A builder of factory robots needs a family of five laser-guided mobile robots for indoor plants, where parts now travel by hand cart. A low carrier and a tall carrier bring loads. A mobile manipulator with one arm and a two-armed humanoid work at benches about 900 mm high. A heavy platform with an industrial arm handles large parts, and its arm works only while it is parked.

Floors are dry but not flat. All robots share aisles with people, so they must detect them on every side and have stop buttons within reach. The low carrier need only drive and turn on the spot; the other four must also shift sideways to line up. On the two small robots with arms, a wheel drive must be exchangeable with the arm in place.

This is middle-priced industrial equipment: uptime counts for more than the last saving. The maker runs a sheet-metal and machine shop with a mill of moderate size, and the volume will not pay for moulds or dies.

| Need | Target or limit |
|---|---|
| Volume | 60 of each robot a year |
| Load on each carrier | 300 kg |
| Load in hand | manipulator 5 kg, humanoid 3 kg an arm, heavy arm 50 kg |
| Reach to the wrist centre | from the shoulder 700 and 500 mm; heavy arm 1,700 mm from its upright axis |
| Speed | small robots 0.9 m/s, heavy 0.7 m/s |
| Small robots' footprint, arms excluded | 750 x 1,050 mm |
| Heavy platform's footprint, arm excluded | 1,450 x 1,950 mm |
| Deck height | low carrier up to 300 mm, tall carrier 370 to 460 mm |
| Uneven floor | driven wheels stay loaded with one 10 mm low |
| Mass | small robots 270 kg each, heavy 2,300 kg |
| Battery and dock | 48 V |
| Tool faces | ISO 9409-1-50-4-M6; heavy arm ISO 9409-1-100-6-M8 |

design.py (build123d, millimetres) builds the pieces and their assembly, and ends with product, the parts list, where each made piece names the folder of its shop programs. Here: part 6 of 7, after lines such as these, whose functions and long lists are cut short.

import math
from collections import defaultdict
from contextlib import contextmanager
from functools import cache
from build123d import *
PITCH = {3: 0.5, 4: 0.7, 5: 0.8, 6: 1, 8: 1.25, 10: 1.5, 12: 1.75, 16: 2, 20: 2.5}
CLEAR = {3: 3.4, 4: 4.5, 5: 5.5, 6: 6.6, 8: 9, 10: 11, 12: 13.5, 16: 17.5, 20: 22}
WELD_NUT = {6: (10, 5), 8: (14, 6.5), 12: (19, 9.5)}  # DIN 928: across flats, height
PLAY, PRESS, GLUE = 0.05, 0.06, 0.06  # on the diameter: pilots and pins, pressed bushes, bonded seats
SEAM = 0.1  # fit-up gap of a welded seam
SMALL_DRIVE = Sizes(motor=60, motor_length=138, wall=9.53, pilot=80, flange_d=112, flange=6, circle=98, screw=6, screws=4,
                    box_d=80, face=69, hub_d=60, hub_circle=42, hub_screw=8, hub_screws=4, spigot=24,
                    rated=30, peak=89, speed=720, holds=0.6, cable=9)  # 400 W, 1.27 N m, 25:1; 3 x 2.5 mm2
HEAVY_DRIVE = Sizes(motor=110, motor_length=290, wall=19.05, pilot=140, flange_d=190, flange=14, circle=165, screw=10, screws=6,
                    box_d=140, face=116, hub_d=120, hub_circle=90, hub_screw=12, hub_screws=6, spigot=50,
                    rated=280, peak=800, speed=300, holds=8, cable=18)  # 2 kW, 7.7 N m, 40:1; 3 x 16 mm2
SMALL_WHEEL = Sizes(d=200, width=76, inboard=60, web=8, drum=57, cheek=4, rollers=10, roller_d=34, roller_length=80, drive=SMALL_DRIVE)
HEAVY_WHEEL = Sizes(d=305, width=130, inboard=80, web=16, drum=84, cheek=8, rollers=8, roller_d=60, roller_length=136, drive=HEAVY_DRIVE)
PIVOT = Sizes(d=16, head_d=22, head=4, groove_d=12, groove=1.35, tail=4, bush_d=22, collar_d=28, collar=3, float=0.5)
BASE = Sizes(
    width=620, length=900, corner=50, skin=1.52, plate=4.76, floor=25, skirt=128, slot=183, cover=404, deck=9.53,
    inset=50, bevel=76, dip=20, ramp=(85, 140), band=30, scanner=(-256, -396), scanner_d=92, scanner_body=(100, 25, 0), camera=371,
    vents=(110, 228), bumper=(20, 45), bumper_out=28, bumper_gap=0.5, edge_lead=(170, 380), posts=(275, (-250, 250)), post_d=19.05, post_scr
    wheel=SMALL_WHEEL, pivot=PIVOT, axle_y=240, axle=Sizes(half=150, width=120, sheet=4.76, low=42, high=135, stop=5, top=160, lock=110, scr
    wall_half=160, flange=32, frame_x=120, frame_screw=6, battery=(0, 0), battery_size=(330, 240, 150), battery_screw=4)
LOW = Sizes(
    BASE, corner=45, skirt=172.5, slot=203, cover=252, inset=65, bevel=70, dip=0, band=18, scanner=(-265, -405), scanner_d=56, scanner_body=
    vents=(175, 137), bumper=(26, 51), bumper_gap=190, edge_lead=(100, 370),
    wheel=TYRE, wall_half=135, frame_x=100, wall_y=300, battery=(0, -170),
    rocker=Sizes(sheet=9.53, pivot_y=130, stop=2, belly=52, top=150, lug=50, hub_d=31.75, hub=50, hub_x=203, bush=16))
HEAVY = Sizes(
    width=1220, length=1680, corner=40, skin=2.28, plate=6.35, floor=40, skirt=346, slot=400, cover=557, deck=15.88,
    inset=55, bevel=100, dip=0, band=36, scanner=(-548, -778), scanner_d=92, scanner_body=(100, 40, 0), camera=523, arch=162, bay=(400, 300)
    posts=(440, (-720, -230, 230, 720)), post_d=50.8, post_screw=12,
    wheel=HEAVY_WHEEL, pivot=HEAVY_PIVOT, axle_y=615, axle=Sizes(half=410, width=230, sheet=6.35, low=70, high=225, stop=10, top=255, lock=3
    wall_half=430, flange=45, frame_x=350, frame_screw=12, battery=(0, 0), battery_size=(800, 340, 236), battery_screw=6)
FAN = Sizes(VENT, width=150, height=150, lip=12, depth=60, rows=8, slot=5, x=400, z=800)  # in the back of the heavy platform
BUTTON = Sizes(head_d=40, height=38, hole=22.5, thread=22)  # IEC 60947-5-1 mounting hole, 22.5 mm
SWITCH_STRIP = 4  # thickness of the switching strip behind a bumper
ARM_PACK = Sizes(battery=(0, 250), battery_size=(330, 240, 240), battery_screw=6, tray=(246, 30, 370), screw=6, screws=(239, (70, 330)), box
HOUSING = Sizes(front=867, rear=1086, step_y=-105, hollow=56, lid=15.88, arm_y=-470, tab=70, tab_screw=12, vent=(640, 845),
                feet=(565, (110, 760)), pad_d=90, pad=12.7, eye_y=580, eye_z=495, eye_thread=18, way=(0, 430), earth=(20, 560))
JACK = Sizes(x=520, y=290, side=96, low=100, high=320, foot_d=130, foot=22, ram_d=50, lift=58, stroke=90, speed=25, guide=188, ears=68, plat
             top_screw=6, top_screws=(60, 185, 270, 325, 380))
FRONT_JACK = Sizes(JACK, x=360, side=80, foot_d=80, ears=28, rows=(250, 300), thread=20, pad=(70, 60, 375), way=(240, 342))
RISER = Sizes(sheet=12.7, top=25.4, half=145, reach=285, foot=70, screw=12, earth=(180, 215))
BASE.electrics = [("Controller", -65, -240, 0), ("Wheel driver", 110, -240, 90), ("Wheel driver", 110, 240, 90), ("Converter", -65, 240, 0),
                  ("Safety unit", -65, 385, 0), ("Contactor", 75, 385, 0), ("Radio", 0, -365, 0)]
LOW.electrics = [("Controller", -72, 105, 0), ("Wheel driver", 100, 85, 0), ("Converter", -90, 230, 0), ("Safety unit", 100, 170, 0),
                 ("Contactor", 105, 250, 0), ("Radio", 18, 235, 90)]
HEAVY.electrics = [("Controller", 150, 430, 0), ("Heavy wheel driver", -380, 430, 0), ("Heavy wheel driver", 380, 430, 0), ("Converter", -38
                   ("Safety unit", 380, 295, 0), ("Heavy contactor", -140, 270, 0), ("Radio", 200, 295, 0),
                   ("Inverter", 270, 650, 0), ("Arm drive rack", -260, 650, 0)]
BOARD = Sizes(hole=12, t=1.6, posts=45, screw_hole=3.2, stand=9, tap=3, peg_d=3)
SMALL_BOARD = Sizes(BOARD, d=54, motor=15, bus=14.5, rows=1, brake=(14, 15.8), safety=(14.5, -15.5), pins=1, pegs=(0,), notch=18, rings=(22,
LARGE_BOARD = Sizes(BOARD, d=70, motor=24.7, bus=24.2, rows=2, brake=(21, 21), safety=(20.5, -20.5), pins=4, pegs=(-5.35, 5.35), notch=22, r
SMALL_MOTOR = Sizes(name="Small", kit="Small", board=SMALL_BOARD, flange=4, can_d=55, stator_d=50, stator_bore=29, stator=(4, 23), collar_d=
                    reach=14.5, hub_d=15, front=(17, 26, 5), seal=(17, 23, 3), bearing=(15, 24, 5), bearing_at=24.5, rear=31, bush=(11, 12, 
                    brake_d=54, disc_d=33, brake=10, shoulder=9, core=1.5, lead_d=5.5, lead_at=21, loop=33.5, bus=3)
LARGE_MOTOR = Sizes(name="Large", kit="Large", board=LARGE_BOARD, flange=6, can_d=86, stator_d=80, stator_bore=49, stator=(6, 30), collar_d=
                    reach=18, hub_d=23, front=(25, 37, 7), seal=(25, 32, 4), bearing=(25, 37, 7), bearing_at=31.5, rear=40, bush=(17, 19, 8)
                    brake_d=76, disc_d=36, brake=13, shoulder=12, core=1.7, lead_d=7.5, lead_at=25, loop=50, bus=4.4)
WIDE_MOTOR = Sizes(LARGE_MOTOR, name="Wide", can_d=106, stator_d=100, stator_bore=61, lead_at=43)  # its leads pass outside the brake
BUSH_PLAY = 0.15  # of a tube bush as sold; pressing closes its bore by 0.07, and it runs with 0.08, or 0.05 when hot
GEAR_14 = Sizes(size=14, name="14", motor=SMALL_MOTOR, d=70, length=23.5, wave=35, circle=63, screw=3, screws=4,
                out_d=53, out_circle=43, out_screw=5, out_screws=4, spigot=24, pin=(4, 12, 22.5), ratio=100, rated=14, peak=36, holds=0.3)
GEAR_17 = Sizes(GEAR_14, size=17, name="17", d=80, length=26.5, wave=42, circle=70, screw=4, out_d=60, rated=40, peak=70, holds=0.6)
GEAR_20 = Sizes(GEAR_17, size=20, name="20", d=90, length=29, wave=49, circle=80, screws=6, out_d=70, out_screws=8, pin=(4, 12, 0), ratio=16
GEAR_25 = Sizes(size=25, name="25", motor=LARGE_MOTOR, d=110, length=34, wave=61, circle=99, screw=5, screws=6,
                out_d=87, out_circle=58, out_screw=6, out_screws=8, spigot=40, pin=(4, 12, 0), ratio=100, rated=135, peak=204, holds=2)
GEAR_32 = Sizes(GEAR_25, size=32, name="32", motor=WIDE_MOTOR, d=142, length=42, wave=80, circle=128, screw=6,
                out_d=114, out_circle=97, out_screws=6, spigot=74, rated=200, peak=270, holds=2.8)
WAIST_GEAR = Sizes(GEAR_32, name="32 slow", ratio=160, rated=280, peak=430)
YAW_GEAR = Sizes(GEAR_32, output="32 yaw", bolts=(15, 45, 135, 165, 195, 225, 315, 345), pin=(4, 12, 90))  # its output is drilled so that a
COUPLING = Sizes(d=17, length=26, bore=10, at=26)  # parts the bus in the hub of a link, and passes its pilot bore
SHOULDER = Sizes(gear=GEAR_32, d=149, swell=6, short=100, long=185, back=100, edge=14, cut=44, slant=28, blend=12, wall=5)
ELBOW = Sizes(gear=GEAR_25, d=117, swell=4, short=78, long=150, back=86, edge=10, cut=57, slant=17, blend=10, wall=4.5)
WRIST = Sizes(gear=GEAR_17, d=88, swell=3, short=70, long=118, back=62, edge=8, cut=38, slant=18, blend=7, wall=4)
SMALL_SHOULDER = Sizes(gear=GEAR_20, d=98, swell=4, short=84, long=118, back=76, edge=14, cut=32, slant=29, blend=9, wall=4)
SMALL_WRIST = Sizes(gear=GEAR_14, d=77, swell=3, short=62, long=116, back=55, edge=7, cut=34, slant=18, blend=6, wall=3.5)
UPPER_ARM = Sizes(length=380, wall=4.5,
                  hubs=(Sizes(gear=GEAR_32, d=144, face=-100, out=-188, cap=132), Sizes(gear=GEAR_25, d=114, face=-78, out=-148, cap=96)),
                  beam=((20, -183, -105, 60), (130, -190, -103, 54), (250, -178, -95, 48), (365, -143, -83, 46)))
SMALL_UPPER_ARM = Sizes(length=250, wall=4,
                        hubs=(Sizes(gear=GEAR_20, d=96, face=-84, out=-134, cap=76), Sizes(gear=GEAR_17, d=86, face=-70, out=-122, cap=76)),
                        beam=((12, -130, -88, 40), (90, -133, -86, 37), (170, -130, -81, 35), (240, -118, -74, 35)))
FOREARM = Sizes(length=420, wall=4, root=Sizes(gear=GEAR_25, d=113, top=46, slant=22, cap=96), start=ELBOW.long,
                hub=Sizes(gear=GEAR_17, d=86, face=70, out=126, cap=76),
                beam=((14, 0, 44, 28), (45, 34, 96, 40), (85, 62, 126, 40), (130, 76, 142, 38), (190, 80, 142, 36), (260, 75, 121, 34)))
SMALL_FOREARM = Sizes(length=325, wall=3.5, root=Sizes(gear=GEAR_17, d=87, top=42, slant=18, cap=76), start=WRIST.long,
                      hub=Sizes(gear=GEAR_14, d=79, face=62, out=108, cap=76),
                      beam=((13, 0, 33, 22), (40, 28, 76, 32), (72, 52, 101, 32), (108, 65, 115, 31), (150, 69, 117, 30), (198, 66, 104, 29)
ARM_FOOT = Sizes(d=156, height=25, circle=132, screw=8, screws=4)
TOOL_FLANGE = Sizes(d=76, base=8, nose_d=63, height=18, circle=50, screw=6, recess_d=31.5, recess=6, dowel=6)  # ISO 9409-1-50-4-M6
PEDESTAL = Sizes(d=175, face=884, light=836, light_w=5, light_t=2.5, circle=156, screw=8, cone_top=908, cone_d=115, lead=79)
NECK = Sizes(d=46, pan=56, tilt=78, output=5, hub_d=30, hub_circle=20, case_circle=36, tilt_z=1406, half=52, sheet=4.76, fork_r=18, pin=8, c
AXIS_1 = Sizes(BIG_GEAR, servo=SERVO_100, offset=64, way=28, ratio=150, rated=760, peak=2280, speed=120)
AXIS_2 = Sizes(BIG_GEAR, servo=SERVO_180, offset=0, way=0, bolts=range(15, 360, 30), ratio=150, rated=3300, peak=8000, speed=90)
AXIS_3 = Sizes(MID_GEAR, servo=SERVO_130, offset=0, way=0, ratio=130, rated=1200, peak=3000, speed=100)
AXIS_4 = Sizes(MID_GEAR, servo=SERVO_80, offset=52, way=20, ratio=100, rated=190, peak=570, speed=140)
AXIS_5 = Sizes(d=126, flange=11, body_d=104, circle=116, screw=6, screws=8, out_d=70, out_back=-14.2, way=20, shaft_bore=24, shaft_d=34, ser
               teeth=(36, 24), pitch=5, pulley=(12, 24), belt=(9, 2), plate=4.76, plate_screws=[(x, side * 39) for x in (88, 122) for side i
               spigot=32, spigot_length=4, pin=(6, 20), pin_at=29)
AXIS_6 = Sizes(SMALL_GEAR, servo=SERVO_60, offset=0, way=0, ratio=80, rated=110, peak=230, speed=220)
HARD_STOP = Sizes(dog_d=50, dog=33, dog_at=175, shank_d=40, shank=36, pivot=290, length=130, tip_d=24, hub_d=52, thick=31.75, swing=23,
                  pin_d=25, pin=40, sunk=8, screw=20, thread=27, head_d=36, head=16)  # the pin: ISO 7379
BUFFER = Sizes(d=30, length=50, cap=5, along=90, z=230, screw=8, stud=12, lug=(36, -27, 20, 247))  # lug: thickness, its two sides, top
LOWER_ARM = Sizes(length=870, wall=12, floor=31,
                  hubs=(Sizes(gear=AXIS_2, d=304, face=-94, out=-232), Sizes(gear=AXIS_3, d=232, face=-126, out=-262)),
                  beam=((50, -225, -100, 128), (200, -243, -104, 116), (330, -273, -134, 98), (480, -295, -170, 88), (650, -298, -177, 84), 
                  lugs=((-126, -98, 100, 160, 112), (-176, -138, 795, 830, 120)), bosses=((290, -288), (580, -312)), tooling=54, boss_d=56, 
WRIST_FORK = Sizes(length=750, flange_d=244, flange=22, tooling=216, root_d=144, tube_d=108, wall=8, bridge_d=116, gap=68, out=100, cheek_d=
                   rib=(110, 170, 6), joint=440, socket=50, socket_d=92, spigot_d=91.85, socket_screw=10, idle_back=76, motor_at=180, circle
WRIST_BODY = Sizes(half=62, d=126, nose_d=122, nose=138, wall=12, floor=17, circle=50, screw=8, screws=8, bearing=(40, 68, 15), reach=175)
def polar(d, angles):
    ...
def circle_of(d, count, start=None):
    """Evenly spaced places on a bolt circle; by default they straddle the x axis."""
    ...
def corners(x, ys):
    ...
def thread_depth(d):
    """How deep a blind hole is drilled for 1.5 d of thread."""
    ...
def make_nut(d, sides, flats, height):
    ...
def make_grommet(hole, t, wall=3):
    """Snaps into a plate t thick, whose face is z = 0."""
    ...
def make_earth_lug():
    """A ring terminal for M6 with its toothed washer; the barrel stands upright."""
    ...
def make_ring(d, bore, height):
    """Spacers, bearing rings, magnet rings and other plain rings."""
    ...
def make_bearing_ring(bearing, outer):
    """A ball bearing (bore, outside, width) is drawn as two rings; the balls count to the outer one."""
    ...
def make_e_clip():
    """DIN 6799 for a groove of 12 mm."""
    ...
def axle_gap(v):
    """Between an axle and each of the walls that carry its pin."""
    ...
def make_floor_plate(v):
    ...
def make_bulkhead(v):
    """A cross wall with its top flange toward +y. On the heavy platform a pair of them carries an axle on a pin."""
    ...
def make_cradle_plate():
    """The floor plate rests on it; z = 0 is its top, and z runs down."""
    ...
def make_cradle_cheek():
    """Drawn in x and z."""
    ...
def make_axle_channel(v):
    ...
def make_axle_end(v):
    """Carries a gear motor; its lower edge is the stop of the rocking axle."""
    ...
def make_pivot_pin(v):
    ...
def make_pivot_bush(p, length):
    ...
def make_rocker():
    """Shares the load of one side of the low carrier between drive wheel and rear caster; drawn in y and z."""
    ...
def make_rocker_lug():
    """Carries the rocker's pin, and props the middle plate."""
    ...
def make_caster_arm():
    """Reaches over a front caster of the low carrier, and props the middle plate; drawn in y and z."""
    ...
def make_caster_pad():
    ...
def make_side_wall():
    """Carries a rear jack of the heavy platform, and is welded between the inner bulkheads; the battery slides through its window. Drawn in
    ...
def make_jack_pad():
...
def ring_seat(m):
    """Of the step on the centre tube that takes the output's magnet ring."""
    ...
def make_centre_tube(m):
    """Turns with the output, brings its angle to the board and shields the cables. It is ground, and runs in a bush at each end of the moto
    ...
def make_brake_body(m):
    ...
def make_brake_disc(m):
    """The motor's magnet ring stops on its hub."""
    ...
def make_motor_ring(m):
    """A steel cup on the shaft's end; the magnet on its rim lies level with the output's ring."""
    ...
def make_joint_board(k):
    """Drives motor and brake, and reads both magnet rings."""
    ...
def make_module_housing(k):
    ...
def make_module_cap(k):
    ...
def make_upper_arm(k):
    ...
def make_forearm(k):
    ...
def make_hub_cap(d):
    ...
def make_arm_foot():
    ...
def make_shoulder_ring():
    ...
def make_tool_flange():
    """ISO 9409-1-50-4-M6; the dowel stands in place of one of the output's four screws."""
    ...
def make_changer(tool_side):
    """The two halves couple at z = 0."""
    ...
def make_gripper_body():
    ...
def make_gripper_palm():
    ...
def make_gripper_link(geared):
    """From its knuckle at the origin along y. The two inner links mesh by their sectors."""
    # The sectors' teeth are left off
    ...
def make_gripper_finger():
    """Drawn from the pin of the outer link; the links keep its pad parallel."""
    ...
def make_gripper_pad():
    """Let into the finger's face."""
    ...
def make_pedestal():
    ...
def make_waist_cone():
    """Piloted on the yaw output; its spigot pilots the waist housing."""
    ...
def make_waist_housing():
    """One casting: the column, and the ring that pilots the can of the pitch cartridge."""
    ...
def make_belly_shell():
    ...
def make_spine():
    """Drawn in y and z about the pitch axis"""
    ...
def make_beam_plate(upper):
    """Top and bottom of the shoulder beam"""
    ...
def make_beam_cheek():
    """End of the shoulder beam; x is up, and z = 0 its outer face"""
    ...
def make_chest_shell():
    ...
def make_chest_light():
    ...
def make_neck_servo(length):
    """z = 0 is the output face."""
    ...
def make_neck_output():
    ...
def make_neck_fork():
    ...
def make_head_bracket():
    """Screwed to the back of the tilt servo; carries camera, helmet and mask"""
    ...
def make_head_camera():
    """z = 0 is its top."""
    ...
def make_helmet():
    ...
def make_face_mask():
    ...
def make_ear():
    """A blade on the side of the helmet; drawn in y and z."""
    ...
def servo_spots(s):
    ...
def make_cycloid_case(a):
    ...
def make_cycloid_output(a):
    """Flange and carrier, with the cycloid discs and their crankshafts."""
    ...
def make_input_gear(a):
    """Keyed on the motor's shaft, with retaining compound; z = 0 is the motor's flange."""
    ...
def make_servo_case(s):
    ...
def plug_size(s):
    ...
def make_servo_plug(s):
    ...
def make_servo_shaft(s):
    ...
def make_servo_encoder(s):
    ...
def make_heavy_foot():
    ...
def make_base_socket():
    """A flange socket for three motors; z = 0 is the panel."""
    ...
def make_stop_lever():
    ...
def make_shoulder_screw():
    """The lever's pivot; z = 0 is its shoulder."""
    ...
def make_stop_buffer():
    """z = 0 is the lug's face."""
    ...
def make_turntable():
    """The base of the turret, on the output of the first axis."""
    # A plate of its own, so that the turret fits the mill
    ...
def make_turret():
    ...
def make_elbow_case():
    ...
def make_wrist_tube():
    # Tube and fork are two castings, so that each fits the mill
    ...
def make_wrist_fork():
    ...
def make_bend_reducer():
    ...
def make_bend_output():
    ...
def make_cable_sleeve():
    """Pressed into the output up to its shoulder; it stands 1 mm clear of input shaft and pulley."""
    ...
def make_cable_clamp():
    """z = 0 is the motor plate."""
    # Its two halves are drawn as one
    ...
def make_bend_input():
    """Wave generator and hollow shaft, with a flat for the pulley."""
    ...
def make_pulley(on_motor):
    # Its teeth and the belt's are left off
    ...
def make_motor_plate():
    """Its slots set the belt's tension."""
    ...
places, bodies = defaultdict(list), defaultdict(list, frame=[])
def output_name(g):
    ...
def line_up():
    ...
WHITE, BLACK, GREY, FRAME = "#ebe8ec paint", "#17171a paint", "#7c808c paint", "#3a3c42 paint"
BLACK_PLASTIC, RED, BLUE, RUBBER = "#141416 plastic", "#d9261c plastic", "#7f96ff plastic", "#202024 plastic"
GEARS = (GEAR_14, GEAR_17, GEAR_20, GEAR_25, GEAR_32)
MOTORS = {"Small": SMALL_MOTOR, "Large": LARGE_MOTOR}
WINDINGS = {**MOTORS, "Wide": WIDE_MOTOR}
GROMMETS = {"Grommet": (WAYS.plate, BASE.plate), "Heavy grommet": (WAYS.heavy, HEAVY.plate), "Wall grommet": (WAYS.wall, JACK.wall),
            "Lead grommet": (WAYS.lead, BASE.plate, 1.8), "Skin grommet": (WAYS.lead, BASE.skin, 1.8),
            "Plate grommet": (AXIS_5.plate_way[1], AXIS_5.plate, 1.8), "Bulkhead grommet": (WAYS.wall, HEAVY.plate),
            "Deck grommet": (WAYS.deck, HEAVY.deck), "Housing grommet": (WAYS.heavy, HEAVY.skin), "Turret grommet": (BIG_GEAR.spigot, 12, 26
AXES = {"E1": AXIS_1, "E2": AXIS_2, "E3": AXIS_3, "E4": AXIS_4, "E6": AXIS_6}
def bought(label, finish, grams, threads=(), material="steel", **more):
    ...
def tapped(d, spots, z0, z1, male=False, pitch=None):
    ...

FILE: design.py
def vehicle_units():
    pieces = {}
    for size, d, w, watts, grams in (("Small", SMALL_DRIVE, SMALL_WHEEL, "400 W", (3900, 450, 3200)), ("Heavy", HEAVY_DRIVE, HEAVY_WHEEL, "2 kW", (27000, 2000, 22000))):
        label = f"servo gear motor 48 V {watts} with {d.holds} N m brake, encoder and planetary gearbox"
        pieces[f"{size} gear motor"] = bought(label, BLACK, grams[0])
        pieces[f"{size} gear output"] = bought(label, "steel", grams[1], tapped(d.hub_screw, circle_of(d.hub_circle, d.hub_screws), 0, -22))
        for hand in ("left", "right"):
            pieces[f"{size} {hand}-hand wheel"] = bought(f"mecanum wheel {w.d} mm, {hand}-hand, polyurethane rollers", "#4c505c paint", grams[2])
    for kind, v, grams in (("Low", LOW, (500, 70)), ("Base", BASE, (850, 120)), ("Heavy", HEAVY, (800, 300))):
        pieces[f"{kind} scanner"] = bought(f"safety laser scanner 24 V 4 W, 275 degrees, {scanner_head(v) + v.plate + v.scanner_body[1]:.0f} high", BLACK_PLASTIC, grams[0], material="plastic")
        pieces[f"{kind} light band"] = bought(f"self-adhesive LED light band 24 V 10 W, {v.band} wide", BLUE, grams[1], material="silicone")
    switchgear = "in series, with precharge, brake chopper, charging relay, main fuse and a fuse for each outlet"
    for name, label, grams in (("Controller", "fanless robot controller 24 V 40 W, EtherCAT and CAN", 1200), ("Wheel driver", "two-channel servo driver 48 V 2 x 30 A with STO and brake outputs", 350),
                               ("Converter", "DC converter 48 to 24 V 240 W", 550), ("Safety unit", "two-channel safety controller 24 V", 350),
                               ("Contactor", f"two contactors 48 V 150 A {switchgear}", 900), ("Arm contactor", f"two contactors 48 V 200 A {switchgear}", 1400),
                               ("Radio", "wireless module with inertial sensor 24 V", 100),
                               ("Heavy wheel driver", "two-channel servo driver 48 V 2 x 150 A with STO and brake outputs", 4000),
                               ("Heavy contactor", f"two contactors 48 V 500 A, 1000 A for 10 s, {switchgear}", 5500),
                               ("Inverter", "isolating inverter 48 V to 3 x 400 V 8 kW with fan and insulation monitor", 24000),
                               ("Arm drive rack", "six-axis servo drive rack 400 V with STO and brake outputs", 32000)):
        pieces[name] = bought(label, "#59606b paint", grams, material="aluminium")
    caster, panel_thread = "swivel caster 75 mm, 150 kg", tapped(BUTTON.thread, [(0, 0)], 0, -14, True, 1.5)
    jack, k = f"jack actuator 48 V 15 A 10 kN, {JACK.stroke} mm stroke at {JACK.speed} mm/s, with servo motor, driver, lead screw and brake", FRONT_JACK
    slim_jack = f"{jack}, {k.side} mm square"
    jack_threads = [{"male": False, "d": k.screw, "pitch": PITCH[k.screw], "from": [x, k.side / 2, z], "to": [x, k.side / 2 - k.thread, z]} for x, z in corners(k.ears, k.rows)]
    return {
        **pieces,
        "Drive wheel": bought("polyurethane drive wheel 160 x 48", RUBBER, 1700),
        "Caster plate": bought(caster, "zinc steel", 180), "Caster fork": bought(caster, "zinc steel", 330), "Caster wheel": bought(caster, RUBBER, 330, material="polyurethane"),
        "Battery": bought("lithium iron phosphate battery 48 V 30 Ah, 60 A, 150 A for 10 s, with protection board and thermistor", "#2b4f8c paint", 16000, material="aluminium"),
        "Arm battery": bought("lithium iron phosphate battery 48 V 60 Ah, 120 A, 240 A for 10 s, with protection board and thermistor", "#2b4f8c paint", 30000, material="aluminium"),
        "Heavy battery": bought("lithium iron phosphate battery 48 V 200 Ah, 400 A, 800 A for 10 s, with protection board and thermistor", "#2b4f8c paint", 100000),
        "Depth camera": bought("depth camera USB 5 V 3 W", BLACK_PLASTIC, 110, material="aluminium"),
        "Vent": bought("clip-in filter vent 70 x 45", "#3c4350 plastic", 10, material="PA6"),
        "Heavy vent": bought("clip-in filter vent 70 x 45 for 2.3 mm sheet", "#3c4350 plastic", 10, material="PA6"),
        "Filter fan": bought("clip-in filter fan 24 V 12 W, 150 x 150", "#3c4350 plastic", 420, material="PA6"),
        "Stop button": bought("emergency stop button 40 mm, two break contacts", RED, 60, panel_thread, "plastic"),
        "Key switch": bought("key switch 22 mm, 48 V 3 A", "chrome", 70, panel_thread),
        "Charging socket": bought("charging socket 22 mm, 48 V 30 A, finger-safe", BLACK_PLASTIC, 40, panel_thread, "plastic"),
        "Aerial": bought("puck aerial 2.4 and 5 GHz with coaxial lead, 22 mm stud", BLACK_PLASTIC, 60, panel_thread, "plastic"),
        "Dock contact": bought("insulated charging contact 48 V 100 A, 22 mm stud", "brass", 110, panel_thread, "brass"),
        **{f"{kind} switching strip": bought("self-adhesive safety switching strip 25 x 4, four-wire", RUBBER, grams, material="rubber") for kind, grams in (("Low", 120), ("Base", 160))},
        **{f"Axle spacer M{d}": bought(f"spacer washer for M{d}, 3.5 thick", "zinc steel", grams) for d, grams in ((8, 7), (12, 15))},
        "Earth lug": bought("ring terminal M6 for 6 mm2, with toothed washer", "zinc steel", 4, material="copper"),
        **{f"Weld nut M{d}": bought(f"square weld nut DIN 928 M{d}", "steel", round(d ** 3 / 80, 1), tapped(d, [(0, 0)], 0, height)) for d, (_, height) in WELD_NUT.items()},
        **{name: bought(f"rubber grommet for a {hole} mm hole, {t:g} long", RUBBER, round(hole * (t + 8) / 95, 1), material="rubber") for name, (hole, t, *_) in GROMMETS.items()},
        "Button nut": bought("panel nut M22x1.5", BLACK_PLASTIC, 2, tapped(BUTTON.thread, [(0, 0)], 0, 5, pitch=1.5), "plastic"),
        "Lifting eye": bought("swivel lifting eye M12", "blackened steel", 480, tapped(HOUSING.tab_screw, [(0, 0)], 0, -HOUSING.eye_thread, True)),
        "Jack": bought(jack, FRAME, 11000), "Jack ram": bought(jack, "blackened steel", 5700),
        "Front jack": bought(slim_jack, FRAME, 7000, jack_threads), "Front jack ram": bought(slim_jack, "blackened steel", 4200),
        "E-clip": {"bought": "DIN6799 12"},
    }


def joint_units():
    pieces = {}
    for g, grams in zip((*GEARS, WAIST_GEAR, YAW_GEAR), ((240, 150, 35), (340, 220, 55), (450, 340, 75), (750, 650, 150), *3 * [(1450, 1350, 290)])):
        label = f"strain wave reducer size {g.size}, {g.ratio}:1, with crossed-roller bearing and lip seal"
        pieces[f"Reducer {g.name}"] = bought(label, "chrome", grams[0])
        pieces[output_name(g)] = bought(label, "steel", grams[1], tapped(g.out_screw, output_spots(g), 0, -output_depth(g)))
        pieces[f"Wave generator {g.name}"] = bought(label, "steel", grams[2])
    for g in GEARS:
        brake = f"spring-applied brake {g.motor.brake_d} mm {g.holds} N m 48 V 8 W"
        pieces[f"Brake {g.size}"] = bought(brake, "blackened steel", 110 if g.motor is SMALL_MOTOR else 330)
        pieces[f"Brake disc {g.size}"] = bought(brake, "steel", 20)
    for (size, m), rating, grams in zip(WINDINGS.items(), ("0.54 N m 200 W", "1.8 N m 560 W", "2.7 N m 850 W"), ((150, 45), (480, 200), (740, 350))):
        motor = f"frameless servo motor {m.stator_d} mm 48 V {rating}, 10 pole pairs"
        pieces.update({f"{size} stator": bought(motor, "copper", grams[0]), f"{size} rotor": bought(motor, "steel", grams[1])})
    for (size, m), (rear, front), grams in zip(MOTORS.items(), ((6802, 6803), (6805, 6805)), ((26, 4, 1, 0.2), (25, 5, 2, 0.7))):
        pieces.update({
            f"{size} motor ring": bought(f"magnetic encoder ring {m.board.rings[1]} x {tail_d(m)} on a steel cup, 10 pole pairs on its face, sintered NdFeB", "steel", grams[0]),
            f"{size} output ring": bought(f"magnetic encoder ring {m.board.rings[0]} x {ring_seat(m):.1f}, one sine pole pair on its face, bonded NdFeB", BLACK_PLASTIC, grams[1]),
            f"{size} shaft seal": bought("rotary lip seal {} x {} x {}".format(*m.seal), RUBBER, grams[2], material="rubber NBR"),
            f"{size} tube bush": bought("PTFE sleeve bearing {} x {} x {}".format(*m.bush), "#d8d2b8 plastic", grams[3], material="PTFE"),
            **{f"{size} {which} {race}": {"bought": f"BEARING {number}"} for which, number in (("bearing", rear), ("front bearing", front)) for race in ("outer", "inner")}})
    hand, changer = "two-finger servo gripper 48 V 235 N with motor, worm gearbox and rubber pads", "electric tool changer 63 mm, 10 kg, with contacts"
    pan, tilt = (f"servo actuator 48 V 5 N m with encoder and brake, {length} long" for length in (NECK.pan, NECK.tilt))
    hub = tapped(3, circle_of(NECK.hub_circle, 4), 0, -8)
    return {
        **pieces,
        "Bus coupling": bought("keyed inline connector, 2 x 60 A and 6 signal pins, with crimp contacts", "#e0b020 plastic", 14, material="PA6"),
        "Board spacer": bought("spacer 5 x 3.2 x 9", "brass", 0.8, material="brass"),
        "Tool changer": bought(changer, "aluminium", 220, material="aluminium"), "Tool plate": bought(changer, "aluminium", 140, material="aluminium"),
        "Gripper": bought(hand, BLACK, 720, tapped(TOOL_FLANGE.screw, circle_of(TOOL_FLANGE.circle, 4), 0, 14), "aluminium"),
        "Gripper palm": bought(hand, RED, 4, material="rubber"), "Gripper finger": bought(hand, RED, 55, material="aluminium"),
        "Gripper pad": bought(hand, RED, 2.5, material="rubber"),
        "Gripper link": bought(hand, BLACK, 45, material="aluminium"), "Gripper sector link": bought(hand, BLACK, 50, material="aluminium"),
        "Pan servo": bought(pan, BLACK, 300, tapped(3, circle_of(NECK.case_circle, 4), -NECK.output - NECK.pan, 9 - NECK.output - NECK.pan), "aluminium"),
        "Tilt servo": bought(tilt, WHITE, 380, tapped(3, circle_of(NECK.case_circle, 4), -NECK.output - NECK.tilt, 9 - NECK.output - NECK.tilt), "aluminium"),
        "Pan output": bought(pan, "steel", 50, hub), "Tilt output": bought(tilt, "steel", 50, hub),
        "Neck pin": {"bought": "ISO2338 8x24"}, "Dowel pin": {"bought": "ISO2338 6x24"},
        "Head camera": bought("depth camera 12 to 60 V 3 W, 90 wide", BLACK_PLASTIC, 90, tapped(3, corners(16, [0]), 0, -8), "aluminium"),
        "Light ring": bought("self-adhesive LED strip 48 V 5 W, 5 wide", "#7cc4ff plastic", 8, material="silicone", flexible=True),
        "Chest light": bought("self-adhesive LED panel 48 V 2 W", "#b4bcff plastic", 9, material="PC"),
    }


def heavy_arm_units():
    pieces = {}
    for (name, a), grams in zip(AXES.items(), ((22000, 16000, 200), (22000, 16000, 350), (13000, 7000, 220), (13000, 7000, 170), (1900, 800, 90))):
        s, gear = a.servo, f"cycloidal reducer {a.d} mm, {a.ratio}:1, oil-filled, with main bearings{', hollow' * bool(a.way)}"
        pieces.update({
            f"{name} reducer": bought(gear, "chrome" if a is AXIS_1 else WHITE if a in (AXIS_4, AXIS_6) else "blackened steel", grams[0],
                                      tapped(s.screw, [(x, y + a.offset) for x, y in servo_spots(s)], -a.rear, thread_depth(s.screw) + 4 - a.rear)),
            f"{name} output": bought(gear, "steel", grams[1], tapped(a.out_screw, polar(a.out_circle, a.bolts), 0, 7 - a.seat)),
            f"{name} input gear": bought(gear, "steel", grams[2])})
    for (name, a), power, grams in zip({**AXES, "E5": AXIS_5}.items(), ("2 kW", "4.4 kW", "1.8 kW", "750 W", "600 W", "600 W"),
                                       ((7500, 200, 200), (27000, 520, 200), (11000, 240, 200), (3200, 150, 200), (1700, 70, 100), (1700, 70, 100))):
        motor = f"servo motor 400 V {power} with brake and absolute encoder"
        pieces.update({
            f"{name} motor": bought(motor, WHITE, grams[0]), f"{name} motor shaft": bought(motor, "steel", grams[1]),
            f"{name} plug": bought(motor, BLACK_PLASTIC, round(plug_size(a.servo) ** 3 / 600), material="plastic"),
            f"{name} encoder": bought(motor, "#2a2d34 plastic", grams[2], material="plastic")})
    a, side = AXIS_5, WRIST_BODY.half - WRIST_FORK.out
    bend = f"flat strain wave reducer {a.d} mm, {a.ratio}:1, hollow, sealed, with crossed-roller bearing"
    return {
        **pieces,
        "E5 reducer": bought(bend, "steel", 2000), "E5 input shaft": bought(bend, "steel", 260),
        "E5 output": bought(bend, "steel", 560, tapped(WRIST_BODY.screw, circle_of(WRIST_BODY.circle, WRIST_BODY.screws), side, side + 20)),
        "Reducer pulley": bought(f"toothed pulley HTD 5M, {a.teeth[0]} teeth", "aluminium", 55, material="aluminium"),
        "Motor pulley": bought(f"toothed pulley HTD 5M, {a.teeth[1]} teeth", "aluminium", 32, material="aluminium"),
        "Toothed belt": bought("toothed belt HTD 510-5M-9", RUBBER, 18, material="rubber"),
        "Base socket": bought("keyed flange socket with angled plug, 400 V 3 x 35 A and 36 signal pins", BLACK_PLASTIC, 380, material="aluminium"),
        "Shoulder screw": bought("shoulder screw ISO 7379 25 x 40, M20", "blackened steel", 340, tapped(HARD_STOP.screw, [(0, 0)], 0, -HARD_STOP.thread, True)),
        "Stop buffer": bought("crash buffer 30 x 50, steel crumple tube with polyurethane cap, 65 kN over 30 mm, M8 stud", "blackened steel", 110,
                              tapped(BUFFER.screw, [(0, 0)], 0, -BUFFER.stud, True)),
        "Cable clamp": bought("two-part cable clamp block 6 mm", BLACK_PLASTIC, 9, material="PA6"),
        "Hose saddle": bought("polyamide hose saddle with tie slots", BLACK_PLASTIC, 55, material="PA6"),
        "Conduit bush": bought("rubber bush for 28 mm conduit", RUBBER, 16, material="rubber"),
        "Wrist bearing outer": bought("ball bearing 6008-2RS", "steel", 140), "Wrist bearing inner": bought("ball bearing 6008-2RS", "steel", 60),
        "Hose clamp": bought("hose clamp block 30 mm", "#d4d2dc plastic", 50, material="PA6"),
        "User socket": bought("26-pin user socket, 24 V and signals", BLACK_PLASTIC, 350, material="aluminium"),
    }


def fasteners():
    standards = {"Screw": "ISO4762", "Button screw": "ISO7380", "Sunk screw": "ISO10642", "Dowel": "ISO2338"}
    return {name: {"bought": f"{standards[kind]} {size}", "finish": "zinc steel"} for name in places for kind, _, size in [name.rpartition(" ")] if kind in standards and size[-1].isdigit()}


if __name__ == "__main__":
    line_up()
    assembly = Compound(children=[
        *[place * make_floor_plate(LOW) for place in places["Low floor plate"]],  # Low floor plate
        *[place * make_bulkhead(LOW) for place in places["Low bulkhead"]],  # Low bulkhead
        *[place * make_nut(6, 4, *WELD_NUT[6]) for place in places["Weld nut M6"]],  # Weld nut M6
        *[place * make_caster_arm() for place in places["Caster arm"]],  # Caster arm
        *[place * make_caster_pad() for place in places["Caster pad"]],  # Caster pad
        *[place * make_rocker_lug() for place in places["Rocker lug"]],  # Rocker lug
        *[place * make_skirt(LOW) for place in places["Low skirt"]],  # Low skirt
        *[place * make_vent(BASE.skin) for place in places["Vent"]],  # Vent
        *[place * make_caster_plate() for place in places["Caster plate"]],  # Caster plate
        *[place * make_caster_fork() for place in places["Caster fork"]],  # Caster fork
        *[place * make_caster_wheel() for place in places["Caster wheel"]],  # Caster wheel
        *[place * make_rocker() for place in places["Rocker"]],  # Rocker
        *[place * make_ring(LOW.rocker.hub_d, PIVOT.bush_d, LOW.rocker.hub) for place in places["Rocker hub"]],  # Rocker hub
        *[place * make_pivot_bush(PIVOT, LOW.rocker.bush) for place in places["Rocker bush"]],  # Rocker bush
        *[place * make_gear_motor(SMALL_DRIVE) for place in places["Small gear motor"]],  # Small gear motor
        *[place * make_gear_output(SMALL_DRIVE) for place in places["Small gear output"]],  # Small gear output
        *[place * make_drive_wheel() for place in places["Drive wheel"]],  # Drive wheel
        *[place * make_pivot_pin(LOW) for place in places["Low pivot pin"]],  # Low pivot pin
        *[place * make_e_clip() for place in places["E-clip"]],  # E-clip
        *[place * make_bumper(LOW, 0, SWITCH_STRIP) for place in places["Low switching strip"]],  # Low switching strip
        *[place * make_bumper(LOW, SWITCH_STRIP, LOW.bumper_out) for place in places["Low bumper"]],  # Low bumper
        *[place * make_box("Controller") for place in places["Controller"]],  # Controller
        *[place * make_box("Wheel driver") for place in places["Wheel driver"]],  # Wheel driver
        *[place * make_box("Converter") for place in places["Converter"]],  # Converter
        *[place * make_box("Safety unit") for place in places["Safety unit"]],  # Safety unit
        *[place * make_box("Contactor") for place in places["Contactor"]],  # Contactor
        *[place * make_box("Radio") for place in places["Radio"]],  # Radio
        *[place * make_battery(BASE) for place in places["Battery"]],  # Battery
        *[place * make_mid_plate(LOW) for place in places["Low middle plate"]],  # Low middle plate
        *[place * make_slot_wall(LOW) for place in places["Low slot wall"]],  # Low slot wall
        *[place * make_ledge(LOW) for place in places["Low ledge"]],  # Low ledge
        *[place * make_deck_post(LOW) for place in places["Low deck post"]],  # Low deck post
        *[place * make_cover(LOW) for place in places["Low cover"]],  # Low cover
        *[place * make_button_recess() for place in places["Button recess"]],  # Button recess
        *[place * make_camera_plate(False) for place in places["Camera plate"]],  # Camera plate
        *[place * make_grommet(*GROMMETS["Grommet"]) for place in places["Grommet"]],  # Grommet
        *[place * make_grommet(*GROMMETS["Skin grommet"]) for place in places["Skin grommet"]],  # Skin grommet
        *[place * make_grommet(*GROMMETS["Lead grommet"]) for place in places["Lead grommet"]],  # Lead grommet
        *[place * make_camera() for place in places["Depth camera"]],  # Depth camera
        *[place * make_light_band(LOW) for place in places["Low light band"]],  # Low light band
        *[place * make_scanner(LOW) for place in places["Low scanner"]],  # Low scanner
        *[place * make_stop_button() for place in places["Stop button"]],  # Stop button
        *[place * make_nut(BUTTON.thread, 6, 27, 5) for place in places["Button nut"]],  # Button nut
        *[place * make_rear_fitting(8) for place in places["Key switch"]],  # Key switch
        *[place * make_rear_fitting(18) for place in places["Charging socket"]],  # Charging socket
        *[place * make_rear_puck(40, 18) for place in places["Aerial"]],  # Aerial
        *[place * make_rear_puck(40, 9) for place in places["Dock contact"]],  # Dock contact
        *[place * make_deck(LOW) for place in places["Low deck"]],  # Low deck
        *[place * make_mat(LOW) for place in places["Low mat"]],  # Low mat
        *[place * make_floor_plate(BASE) for place in places["Base floor plate"]],  # Base floor plate
        *[place * make_bulkhead(BASE) for place in places["Base bulkhead"]],  # Base bulkhead
        *[place * make_slot_wall(BASE) for place in places["Base slot wall"]],  # Base slot wall
        *[place * make_skirt(BASE) for place in places["Base skirt"]],  # Base skirt
        *[place * make_scanner_shelf() for place in places["Scanner shelf"]],  # Scanner shelf
        *[place * make_ledge(BASE) for place in places["Base ledge"]],  # Base ledge
        *[place * make_light_band(BASE) for place in places["Base light band"]],  # Base light band
        *[place * make_bumper(BASE, 0, SWITCH_STRIP) for place in places["Base switching strip"]],  # Base switching strip

        *[place * make_bumper(BASE, SWITCH_STRIP, BASE.bumper_out) for place in places["Base bumper"]],  # Base bumper
        *[place * make_cradle_plate() for place in places["Cradle plate"]],  # Cradle plate
        *[place * make_cradle_cheek() for place in places["Cradle cheek"]],  # Cradle cheek
        *[place * make_axle_channel(BASE) for place in places["Base axle channel"]],  # Base axle channel
        *[place * make_axle_end(BASE) for place in places["Base axle end"]],  # Base axle end
        *[place * make_nut(8, 4, *WELD_NUT[8]) for place in places["Weld nut M8"]],  # Weld nut M8
        *[place * make_mecanum_wheel(SMALL_WHEEL, 1) for place in places["Small left-hand wheel"]],  # Small left-hand wheel
        *[place * make_mecanum_wheel(SMALL_WHEEL, -1) for place in places["Small right-hand wheel"]],  # Small right-hand wheel
        *[place * make_pivot_bush(BASE.pivot, BASE.axle.sheet + 3) for place in places["Base pivot bush"]],  # Base pivot bush
        *[place * make_pivot_pin(BASE) for place in places["Base pivot pin"]],  # Base pivot pin
        *[place * make_ring(20, CLEAR[8], axle_gap(BASE)) for place in places["Axle spacer M8"]],  # Axle spacer M8
        *[place * make_mid_plate(BASE) for place in places["Base middle plate"]],  # Base middle plate
        *[place * make_deck_post(BASE) for place in places["Base deck post"]],  # Base deck post
        *[place * make_cover(BASE) for place in places["Base cover"]],  # Base cover
        *[place * make_camera_plate(True) for place in places["Hatch backing"]],  # Hatch backing
        *[place * make_hatch_stop() for place in places["Hatch stop"]],  # Hatch stop
        *[place * make_scanner(BASE) for place in places["Base scanner"]],  # Base scanner
        *[place * make_wheel_guard() for place in places["Wheel guard"]],  # Wheel guard
        *[place * make_button_well() for place in places["Button well"]],  # Button well
        *[place * make_hatch() for place in places["Hatch"]],  # Hatch
        *[place * make_deck(BASE) for place in places["Base deck"]],  # Base deck
        *[place * make_mat(BASE) for place in places["Base mat"]],  # Base mat
        *[place * make_cabinet_deck() for place in places["Cabinet deck"]],  # Cabinet deck
        *[place * make_cabinet() for place in places["Cabinet"]],  # Cabinet
        *[place * make_cabinet_ring() for place in places["Cabinet ring"]],  # Cabinet ring
        *[place * make_door_frame() for place in places["Door frame"]],  # Door frame
        *[place * make_battery_tray() for place in places["Battery tray"]],  # Battery tray
        *[place * make_battery(ARM_PACK) for place in places["Arm battery"]],  # Arm battery
        *[place * make_box("Arm contactor") for place in places["Arm contactor"]],  # Arm contactor
        *[place * make_cabinet_door() for place in places["Cabinet door"]],  # Cabinet door
        *[place * make_module_housing(SHOULDER) for place in places["Shoulder housing"]],  # Shoulder housing
        *[place * make_motor_can(GEAR_32) for place in places["Motor can 32"]],  # Motor can 32
        *[place * make_bearing_ring(LARGE_MOTOR.bearing, True) for place in places["Large bearing outer"]],  # Large bearing outer
        *[place * make_bearing_ring(LARGE_MOTOR.bearing, False) for place in places["Large bearing inner"]],  # Large bearing inner
        *[place * make_stator(LARGE_MOTOR) for place in places["Large stator"]],  # Large stator
        *[place * make_motor_shaft(LARGE_MOTOR) for place in places["Large motor shaft"]],  # Large motor shaft
        *[place * make_rotor(LARGE_MOTOR) for place in places["Large rotor"]],  # Large rotor
        *[place * make_ring(LARGE_MOTOR.bush[1] + PRESS, LARGE_MOTOR.bush[0] + BUSH_PLAY, LARGE_MOTOR.bush[2]) for place in places["Large tube bush"]],  # Large tube bush
        *[place * make_bearing_ring(LARGE_MOTOR.front, True) for place in places["Large front bearing outer"]],  # Large front bearing outer
        *[place * make_bearing_ring(LARGE_MOTOR.front, False) for place in places["Large front bearing inner"]],  # Large front bearing inner
        *[place * make_front_shield(LARGE_MOTOR) for place in places["Large front shield"]],  # Large front shield
        *[place * make_ring(LARGE_MOTOR.seal[1], LARGE_MOTOR.seal[0], LARGE_MOTOR.seal[2]) for place in places["Large shaft seal"]],  # Large shaft seal
        *[place * make_stator(WIDE_MOTOR) for place in places["Wide stator"]],  # Wide stator
        *[place * make_rotor(WIDE_MOTOR) for place in places["Wide rotor"]],  # Wide rotor
        *[place * make_front_shield(WIDE_MOTOR) for place in places["Wide front shield"]],  # Wide front shield
        *[place * make_reducer_case(GEAR_32) for place in places["Reducer 32"]],  # Reducer 32
        *[place * make_reducer_output(GEAR_32) for place in places["Reducer output 32"]],  # Reducer output 32
        *[place * make_wave_generator(GEAR_32) for place in places["Wave generator 32"]],  # Wave generator 32
        *[place * make_brake_body(LARGE_MOTOR) for place in places["Brake 32"]],  # Brake 32
        *[place * make_brake_disc(LARGE_MOTOR) for place in places["Brake disc 32"]],  # Brake disc 32
        *[place * make_motor_ring(LARGE_MOTOR) for place in places["Large motor ring"]],  # Large motor ring
        *[place * make_centre_tube(LARGE_MOTOR) for place in places["Large centre tube"]],  # Large centre tube
        *[place * make_ring(LARGE_BOARD.rings[0], ring_seat(LARGE_MOTOR) + GLUE, 2.5) for place in places["Large output ring"]],  # Large output ring
        *[place * make_ring(5, 3.2, BOARD.stand) for place in places["Board spacer"]],  # Board spacer
        *[place * make_joint_board(LARGE_BOARD) for place in places["Large joint board"]],  # Large joint board
        *[place * make_module_cap(SHOULDER) for place in places["Shoulder cap"]],  # Shoulder cap
        *[place * make_arm_foot() for place in places["Arm foot"]],  # Arm foot
        *[place * make_cabinet_top(ARM_FOOT) for place in places["Arm cabinet top"]],  # Arm cabinet top
        *[place * make_upper_arm(UPPER_ARM) for place in places["Upper arm"]],  # Upper arm
        *[place * make_module_housing(ELBOW) for place in places["Elbow housing"]],  # Elbow housing
        *[place * make_motor_can(GEAR_25) for place in places["Motor can 25"]],  # Motor can 25
        *[place * make_reducer_case(GEAR_25) for place in places["Reducer 25"]],  # Reducer 25
        *[place * make_reducer_output(GEAR_25) for place in places["Reducer output 25"]],  # Reducer output 25
        *[place * make_wave_generator(GEAR_25) for place in places["Wave generator 25"]],  # Wave generator 25
        *[place * make_brake_body(LARGE_MOTOR) for place in places["Brake 25"]],  # Brake 25
        *[place * make_brake_disc(LARGE_MOTOR) for place in places["Brake disc 25"]],  # Brake disc 25
        *[place * make_module_cap(ELBOW) for place in places["Elbow cap"]],  # Elbow cap
        *[place * make_forearm(FOREARM) for place in places["Forearm"]],  # Forearm
        *[place * make_ring(COUPLING.d, COUPLING.bore, COUPLING.length) for place in places["Bus coupling"]],  # Bus coupling
        *[place * make_module_housing(WRIST) for place in places["Wrist housing"]],  # Wrist housing
        *[place * make_motor_can(GEAR_17) for place in places["Motor can 17"]],  # Motor can 17
        *[place * make_bearing_ring(SMALL_MOTOR.bearing, True) for place in places["Small bearing outer"]],  # Small bearing outer
        *[place * make_bearing_ring(SMALL_MOTOR.bearing, False) for place in places["Small bearing inner"]],  # Small bearing inner
        *[place * make_stator(SMALL_MOTOR) for place in places["Small stator"]],  # Small stator
        *[place * make_motor_shaft(SMALL_MOTOR) for place in places["Small motor shaft"]],  # Small motor shaft
        *[place * make_rotor(SMALL_MOTOR) for place in places["Small rotor"]],  # Small rotor
        *[place * make_ring(SMALL_MOTOR.bush[1] + PRESS, SMALL_MOTOR.bush[0] + BUSH_PLAY, SMALL_MOTOR.bush[2]) for place in places["Small tube bush"]],  # Small tube bush
        *[place * make_bearing_ring(SMALL_MOTOR.front, True) for place in places["Small front bearing outer"]],  # Small front bearing outer
        *[place * make_bearing_ring(SMALL_MOTOR.front, False) for place in places["Small front bearing inner"]],  # Small front bearing inner
        *[place * make_front_shield(SMALL_MOTOR) for place in places["Small front shield"]],  # Small front shield
        *[place * make_ring(SMALL_MOTOR.seal[1], SMALL_MOTOR.seal[0], SMALL_MOTOR.seal[2]) for place in places["Small shaft seal"]],  # Small shaft seal
        *[place * make_reducer_case(GEAR_17) for place in places["Reducer 17"]],  # Reducer 17
        *[place * make_reducer_output(GEAR_17) for place in places["Reducer output 17"]],  # Reducer output 17
        *[place * make_wave_generator(GEAR_17) for place in places["Wave generator 17"]],  # Wave generator 17
        *[place * make_brake_body(SMALL_MOTOR) for place in places["Brake 17"]],  # Brake 17
        *[place * make_brake_disc(SMALL_MOTOR) for place in places["Brake disc 17"]],  # Brake disc 17
        *[place * make_motor_ring(SMALL_MOTOR) for place in places["Small motor ring"]],  # Small motor ring
        *[place * make_centre_tube(SMALL_MOTOR) for place in places["Small centre tube"]],  # Small centre tube
        *[place * make_ring(SMALL_BOARD.rings[0], ring_seat(SMALL_MOTOR) + GLUE, 2.5) for place in places["Small output ring"]],  # Small output ring
        *[place * make_joint_board(SMALL_BOARD) for place in places["Small joint board"]],  # Small joint board
        *[place * make_module_cap(WRIST) for place in places["Wrist cap"]],  # Wrist cap
        *[place * make_hub_cap(132) for place in places["Hub cap 132"]],  # Hub cap 132
        *[place * make_hub_cap(96) for place in places["Hub cap 96"]],  # Hub cap 96
        *[place * make_hub_cap(76) for place in places["Hub cap 76"]],  # Hub cap 76
        *[place * make_tool_flange() for place in places["Tool flange"]],  # Tool flange
        *[place * make_ring(TOOL_FLANGE.dowel, 0, 24) for place in places["Dowel pin"]],  # Dowel pin
        *[place * make_changer(False) for place in places["Tool changer"]],  # Tool changer
        *[place * make_gripper_body() for place in places["Gripper"]],  # Gripper
        *[place * make_gripper_palm() for place in places["Gripper palm"]],  # Gripper palm
        *[place * make_gripper_link(True) for place in places["Gripper sector link"]],  # Gripper sector link
        *[place * make_gripper_link(False) for place in places["Gripper link"]],  # Gripper link
        *[place * make_gripper_finger() for place in places["Gripper finger"]],  # Gripper finger
        *[place * make_gripper_pad() for place in places["Gripper pad"]],  # Gripper pad
        *[place * make_changer(True) for place in places["Tool plate"]],  # Tool plate
        *[place * make_pedestal() for place in places["Pedestal"]],  # Pedestal
        *[place * make_ring(PEDESTAL.d, PEDESTAL.d - 2 * PEDESTAL.light_t + GLUE, PEDESTAL.light_w - 0.2) for place in places["Light ring"]],  # Light ring
        *[place * make_cabinet_top(PEDESTAL) for place in places["Torso cabinet top"]],  # Torso cabinet top
        *[place * make_reducer_output(YAW_GEAR) for place in places["Reducer output 32 yaw"]],  # Reducer output 32 yaw
        *[place * make_waist_cone() for place in places["Waist cone"]],  # Waist cone
        *[place * make_waist_housing() for place in places["Waist housing"]],  # Waist housing
        *[place * make_reducer_case(WAIST_GEAR) for place in places["Reducer 32 slow"]],  # Reducer 32 slow
        *[place * make_reducer_output(WAIST_GEAR) for place in places["Reducer output 32 slow"]],  # Reducer output 32 slow
        *[place * make_wave_generator(WAIST_GEAR) for place in places["Wave generator 32 slow"]],  # Wave generator 32 slow
        *[place * make_spine() for place in places["Spine"]],  # Spine
        *[place * make_belly_shell() for place in places["Belly shell"]],  # Belly shell
        *[place * make_beam_plate(False) for place in places["Beam bottom"]],  # Beam bottom
        *[place * make_beam_cheek() for place in places["Beam cheek"]],  # Beam cheek
        *[place * make_beam_plate(True) for place in places["Beam top"]],  # Beam top
        *[place * make_neck_servo(NECK.pan) for place in places["Pan servo"]],  # Pan servo
        *[place * make_neck_output() for place in places["Pan output"]],  # Pan output
        *[place * make_module_housing(SMALL_SHOULDER) for place in places["Small shoulder housing"]],  # Small shoulder housing
        *[place * make_motor_can(GEAR_20) for place in places["Motor can 20"]],  # Motor can 20
        *[place * make_reducer_case(GEAR_20) for place in places["Reducer 20"]],  # Reducer 20
        *[place * make_reducer_output(GEAR_20) for place in places["Reducer output 20"]],  # Reducer output 20
        *[place * make_wave_generator(GEAR_20) for place in places["Wave generator 20"]],  # Wave generator 20
        *[place * make_brake_body(SMALL_MOTOR) for place in places["Brake 20"]],  # Brake 20
        *[place * make_brake_disc(SMALL_MOTOR) for place in places["Brake disc 20"]],  # Brake disc 20
        *[place * make_module_cap(SMALL_SHOULDER) for place in places["Small shoulder cap"]],  # Small shoulder cap
        *[place * make_shoulder_ring() for place in places["Shoulder ring"]],  # Shoulder ring
        *[place * make_upper_arm(SMALL_UPPER_ARM) for place in places["Small upper arm"]],  # Small upper arm
        *[place * make_forearm(SMALL_FOREARM) for place in places["Small forearm"]],  # Small forearm
        *[place * make_module_housing(SMALL_WRIST) for place in places["Small wrist housing"]],  # Small wrist housing
        *[place * make_motor_can(GEAR_14) for place in places["Motor can 14"]],  # Motor can 14
        *[place * make_reducer_case(GEAR_14) for place in places["Reducer 14"]],  # Reducer 14
        *[place * make_reducer_output(GEAR_14) for place in places["Reducer output 14"]],  # Reducer output 14
        *[place * make_wave_generator(GEAR_14) for place in places["Wave generator 14"]],  # Wave generator 14
        *[place * make_brake_body(SMALL_MOTOR) for place in places["Brake 14"]],  # Brake 14
        *[place * make_brake_disc(SMALL_MOTOR) for place in places["Brake disc 14"]],  # Brake disc 14
        *[place * make_module_cap(SMALL_WRIST) for place in places["Small wrist cap"]],  # Small wrist cap
        *[place * make_chest_shell() for place in places["Chest shell"]],  # Chest shell
        *[place * make_chest_light() for place in places["Chest light"]],  # Chest light
        *[place * make_neck_fork() for place in places["Neck fork"]],  # Neck fork
        *[place * make_neck_servo(NECK.tilt) for place in places["Tilt servo"]],  # Tilt servo
        *[place * make_neck_output() for place in places["Tilt output"]],  # Tilt output
        *[place * make_head_bracket() for place in places["Head bracket"]],  # Head bracket
        *[place * make_head_camera() for place in places["Head camera"]],  # Head camera
        *[place * make_ring(NECK.pin, 0, 24) for place in places["Neck pin"]],  # Neck pin
        *[place * make_helmet() for place in places["Helmet"]],  # Helmet
        *[place * make_face_mask() for place in places["Face mask"]],  # Face mask
        *[place * make_ear() for place in places["Ear"]],  # Ear
        *[place * make_floor_plate(HEAVY) for place in places["Heavy floor plate"]],  # Heavy floor plate
        *[place * make_bulkhead(HEAVY) for place in places["Heavy bulkhead"]],  # Heavy bulkhead
        *[place * make_nut(12, 4, *WELD_NUT[12]) for place in places["Weld nut M12"]],  # Weld nut M12
        *[place * make_side_wall() for place in places["Side wall"]],  # Side wall
        *[place * make_bay_end() for place in places["Bay end"]],  # Bay end
        *[place * make_skirt(HEAVY) for place in places["Heavy skirt"]],  # Heavy skirt
        *[place * make_grommet(*GROMMETS["Wall grommet"]) for place in places["Wall grommet"]],  # Wall grommet
        *[place * make_jack_body() for place in places["Jack"]],  # Jack
        *[place * make_jack_ram(JACK) for place in places["Jack ram"]],  # Jack ram
        *[place * make_jack_pad() for place in places["Jack pad"]],  # Jack pad
        *[place * make_front_jack() for place in places["Front jack"]],  # Front jack
        *[place * make_jack_ram(FRONT_JACK) for place in places["Front jack ram"]],  # Front jack ram
        *[place * make_grommet(*GROMMETS["Bulkhead grommet"]) for place in places["Bulkhead grommet"]],  # Bulkhead grommet
        *[place * make_belt_post() for place in places["Belt post"]],  # Belt post
        *[place * make_axle_channel(HEAVY) for place in places["Heavy axle channel"]],  # Heavy axle channel
        *[place * make_axle_end(HEAVY) for place in places["Heavy axle end"]],  # Heavy axle end
        *[place * make_gear_motor(HEAVY_DRIVE) for place in places["Heavy gear motor"]],  # Heavy gear motor
        *[place * make_gear_output(HEAVY_DRIVE) for place in places["Heavy gear output"]],  # Heavy gear output
        *[place * make_mecanum_wheel(HEAVY_WHEEL, 1) for place in places["Heavy left-hand wheel"]],  # Heavy left-hand wheel
        *[place * make_mecanum_wheel(HEAVY_WHEEL, -1) for place in places["Heavy right-hand wheel"]],  # Heavy right-hand wheel
        *[place * make_pivot_bush(HEAVY.pivot, HEAVY.axle.sheet + 3) for place in places["Heavy pivot bush"]],  # Heavy pivot bush
        *[place * make_pivot_pin(HEAVY) for place in places["Heavy pivot pin"]],  # Heavy pivot pin
        *[place * make_ring(30, CLEAR[12], axle_gap(HEAVY)) for place in places["Axle spacer M12"]],  # Axle spacer M12
        *[place * make_battery(HEAVY) for place in places["Heavy battery"]],  # Heavy battery
        *[place * make_bay_door() for place in places["Bay door"]],  # Bay door
        *[place * make_mid_plate(HEAVY) for place in places["Heavy middle plate"]],  # Heavy middle plate
        *[place * make_slot_wall(HEAVY) for place in places["Heavy slot wall"]],  # Heavy slot wall
        *[place * make_ledge(HEAVY) for place in places["Heavy ledge"]],  # Heavy ledge
        *[place * make_deck_post(HEAVY) for place in places["Heavy deck post"]],  # Heavy deck post
        *[place * make_belt(-1) for place in places["Front belt"]],  # Front belt
        *[place * make_belt(1) for place in places["Rear belt"]],  # Rear belt
        *[place * make_eye_post() for place in places["Eye post"]],  # Eye post
        *[place * make_grommet(*GROMMETS["Heavy grommet"]) for place in places["Heavy grommet"]],  # Heavy grommet
        *[place * make_light_band(HEAVY) for place in places["Heavy light band"]],  # Heavy light band
        *[place * make_scanner(HEAVY) for place in places["Heavy scanner"]],  # Heavy scanner
        *[place * make_lifting_eye() for place in places["Lifting eye"]],  # Lifting eye
        *[place * make_deck(HEAVY) for place in places["Heavy deck"]],  # Heavy deck
        *[place * make_grommet(*GROMMETS["Deck grommet"]) for place in places["Deck grommet"]],  # Deck grommet
        *[place * make_riser_plate(False) for place in places["Riser sole"]],  # Riser sole
        *[place * make_riser_wall(RISER.reach) for place in places["Riser side"]],  # Riser side
        *[place * make_riser_wall(RISER.half - RISER.sheet - SEAM) for place in places["Riser end"]],  # Riser end
        *[place * make_riser_plate(True) for place in places["Riser top"]],  # Riser top
        *[place * make_earth_lug() for place in places["Earth lug"]],  # Earth lug
        *[place * make_box("Heavy wheel driver") for place in places["Heavy wheel driver"]],  # Heavy wheel driver
        *[place * make_box("Heavy contactor") for place in places["Heavy contactor"]],  # Heavy contactor
        *[place * make_box("Inverter") for place in places["Inverter"]],  # Inverter
        *[place * make_box("Arm drive rack") for place in places["Arm drive rack"]],  # Arm drive rack
        *[place * make_housing(1) for place in places["Rear housing"]],  # Rear housing
        *[place * make_housing(-1) for place in places["Front housing"]],  # Front housing
        *[place * make_front_deck() for place in places["Front deck"]],  # Front deck
        *[place * make_grommet(*GROMMETS["Housing grommet"]) for place in places["Housing grommet"]],  # Housing grommet
        *[place * make_hollow_wall() for place in places["Hollow wall"]],  # Hollow wall
        *[place * make_housing_tab(False) for place in places["Housing foot"]],  # Housing foot
        *[place * make_housing_tab(True) for place in places["Nut plate"]],  # Nut plate
        *[place * make_vent(HEAVY.skin) for place in places["Heavy vent"]],  # Heavy vent
        *[place * make_vent(HEAVY.skin, FAN) for place in places["Filter fan"]],  # Filter fan
        *[place * make_rear_top() for place in places["Rear top"]],  # Rear top
        *[place * make_load_pad() for place in places["Load pad"]],  # Load pad
        *[place * make_heavy_foot() for place in places["Heavy foot"]],  # Heavy foot
        *[place * make_cycloid_case(AXIS_1) for place in places["E1 reducer"]],  # E1 reducer
        *[place * make_cycloid_output(AXIS_1) for place in places["E1 output"]],  # E1 output
        *[place * make_input_gear(AXIS_1) for place in places["E1 input gear"]],  # E1 input gear
        *[place * make_servo_case(AXIS_1.servo) for place in places["E1 motor"]],  # E1 motor
        *[place * make_servo_shaft(AXIS_1.servo) for place in places["E1 motor shaft"]],  # E1 motor shaft
        *[place * make_servo_encoder(AXIS_1.servo) for place in places["E1 encoder"]],  # E1 encoder
        *[place * make_servo_plug(AXIS_1.servo) for place in places["E1 plug"]],  # E1 plug
        *[place * make_base_socket() for place in places["Base socket"]],  # Base socket
        *[place * make_stop_lever() for place in places["Stop lever"]],  # Stop lever
        *[place * make_shoulder_screw() for place in places["Shoulder screw"]],  # Shoulder screw
        *[place * make_stop_buffer() for place in places["Stop buffer"]],  # Stop buffer
        *[place * make_turntable() for place in places["Turntable"]],  # Turntable
        *[place * make_grommet(*GROMMETS["Turret grommet"]) for place in places["Turret grommet"]],  # Turret grommet
        *[place * make_turret() for place in places["Turret"]],  # Turret
        *[place * make_cycloid_case(AXIS_2) for place in places["E2 reducer"]],  # E2 reducer
        *[place * make_cycloid_output(AXIS_2) for place in places["E2 output"]],  # E2 output
        *[place * make_input_gear(AXIS_2) for place in places["E2 input gear"]],  # E2 input gear
        *[place * make_servo_case(AXIS_2.servo) for place in places["E2 motor"]],  # E2 motor
        *[place * make_servo_shaft(AXIS_2.servo) for place in places["E2 motor shaft"]],  # E2 motor shaft
        *[place * make_servo_encoder(AXIS_2.servo) for place in places["E2 encoder"]],  # E2 encoder
        *[place * make_servo_plug(AXIS_2.servo) for place in places["E2 plug"]],  # E2 plug
        *[place * make_upper_arm(LOWER_ARM) for place in places["Lower arm"]],  # Lower arm
        *[place * make_elbow_case() for place in places["Elbow case"]],  # Elbow case
        *[place * make_cycloid_case(AXIS_3) for place in places["E3 reducer"]],  # E3 reducer
        *[place * make_cycloid_output(AXIS_3) for place in places["E3 output"]],  # E3 output
        *[place * make_input_gear(AXIS_3) for place in places["E3 input gear"]],  # E3 input gear
        *[place * make_servo_case(AXIS_3.servo) for place in places["E3 motor"]],  # E3 motor
        *[place * make_servo_shaft(AXIS_3.servo) for place in places["E3 motor shaft"]],  # E3 motor shaft
        *[place * make_servo_encoder(AXIS_3.servo) for place in places["E3 encoder"]],  # E3 encoder
        *[place * make_servo_plug(AXIS_3.servo) for place in places["E3 plug"]],  # E3 plug
        *[place * make_cycloid_case(AXIS_4) for place in places["E4 reducer"]],  # E4 reducer
        *[place * make_cycloid_output(AXIS_4) for place in places["E4 output"]],  # E4 output
        *[place * make_input_gear(AXIS_4) for place in places["E4 input gear"]],  # E4 input gear
        *[place * make_servo_case(AXIS_4.servo) for place in places["E4 motor"]],  # E4 motor
        *[place * make_servo_shaft(AXIS_4.servo) for place in places["E4 motor shaft"]],  # E4 motor shaft
        *[place * make_servo_encoder(AXIS_4.servo) for place in places["E4 encoder"]],  # E4 encoder
        *[place * make_servo_plug(AXIS_4.servo) for place in places["E4 plug"]],  # E4 plug
        *[place * make_wrist_tube() for place in places["Wrist tube"]],  # Wrist tube
        *[place * make_wrist_fork() for place in places["Wrist fork"]],  # Wrist fork
        *[place * make_bend_reducer() for place in places["E5 reducer"]],  # E5 reducer
        *[place * make_bend_output() for place in places["E5 output"]],  # E5 output
        *[place * make_bend_input() for place in places["E5 input shaft"]],  # E5 input shaft
        *[place * make_pulley(False) for place in places["Reducer pulley"]],  # Reducer pulley
        *[place * make_servo_case(AXIS_5.servo) for place in places["E5 motor"]],  # E5 motor
        *[place * make_servo_shaft(AXIS_5.servo) for place in places["E5 motor shaft"]],  # E5 motor shaft
        *[place * make_servo_encoder(AXIS_5.servo) for place in places["E5 encoder"]],  # E5 encoder
        *[place * make_servo_plug(AXIS_5.servo) for place in places["E5 plug"]],  # E5 plug
        *[place * make_motor_plate() for place in places["Motor plate"]],  # Motor plate
        *[place * make_grommet(*GROMMETS["Plate grommet"]) for place in places["Plate grommet"]],  # Plate grommet
        *[place * make_cable_sleeve() for place in places["Cable sleeve"]],  # Cable sleeve
        *[place * make_cable_clamp() for place in places["Cable clamp"]],  # Cable clamp
        *[place * make_pulley(True) for place in places["Motor pulley"]],  # Motor pulley
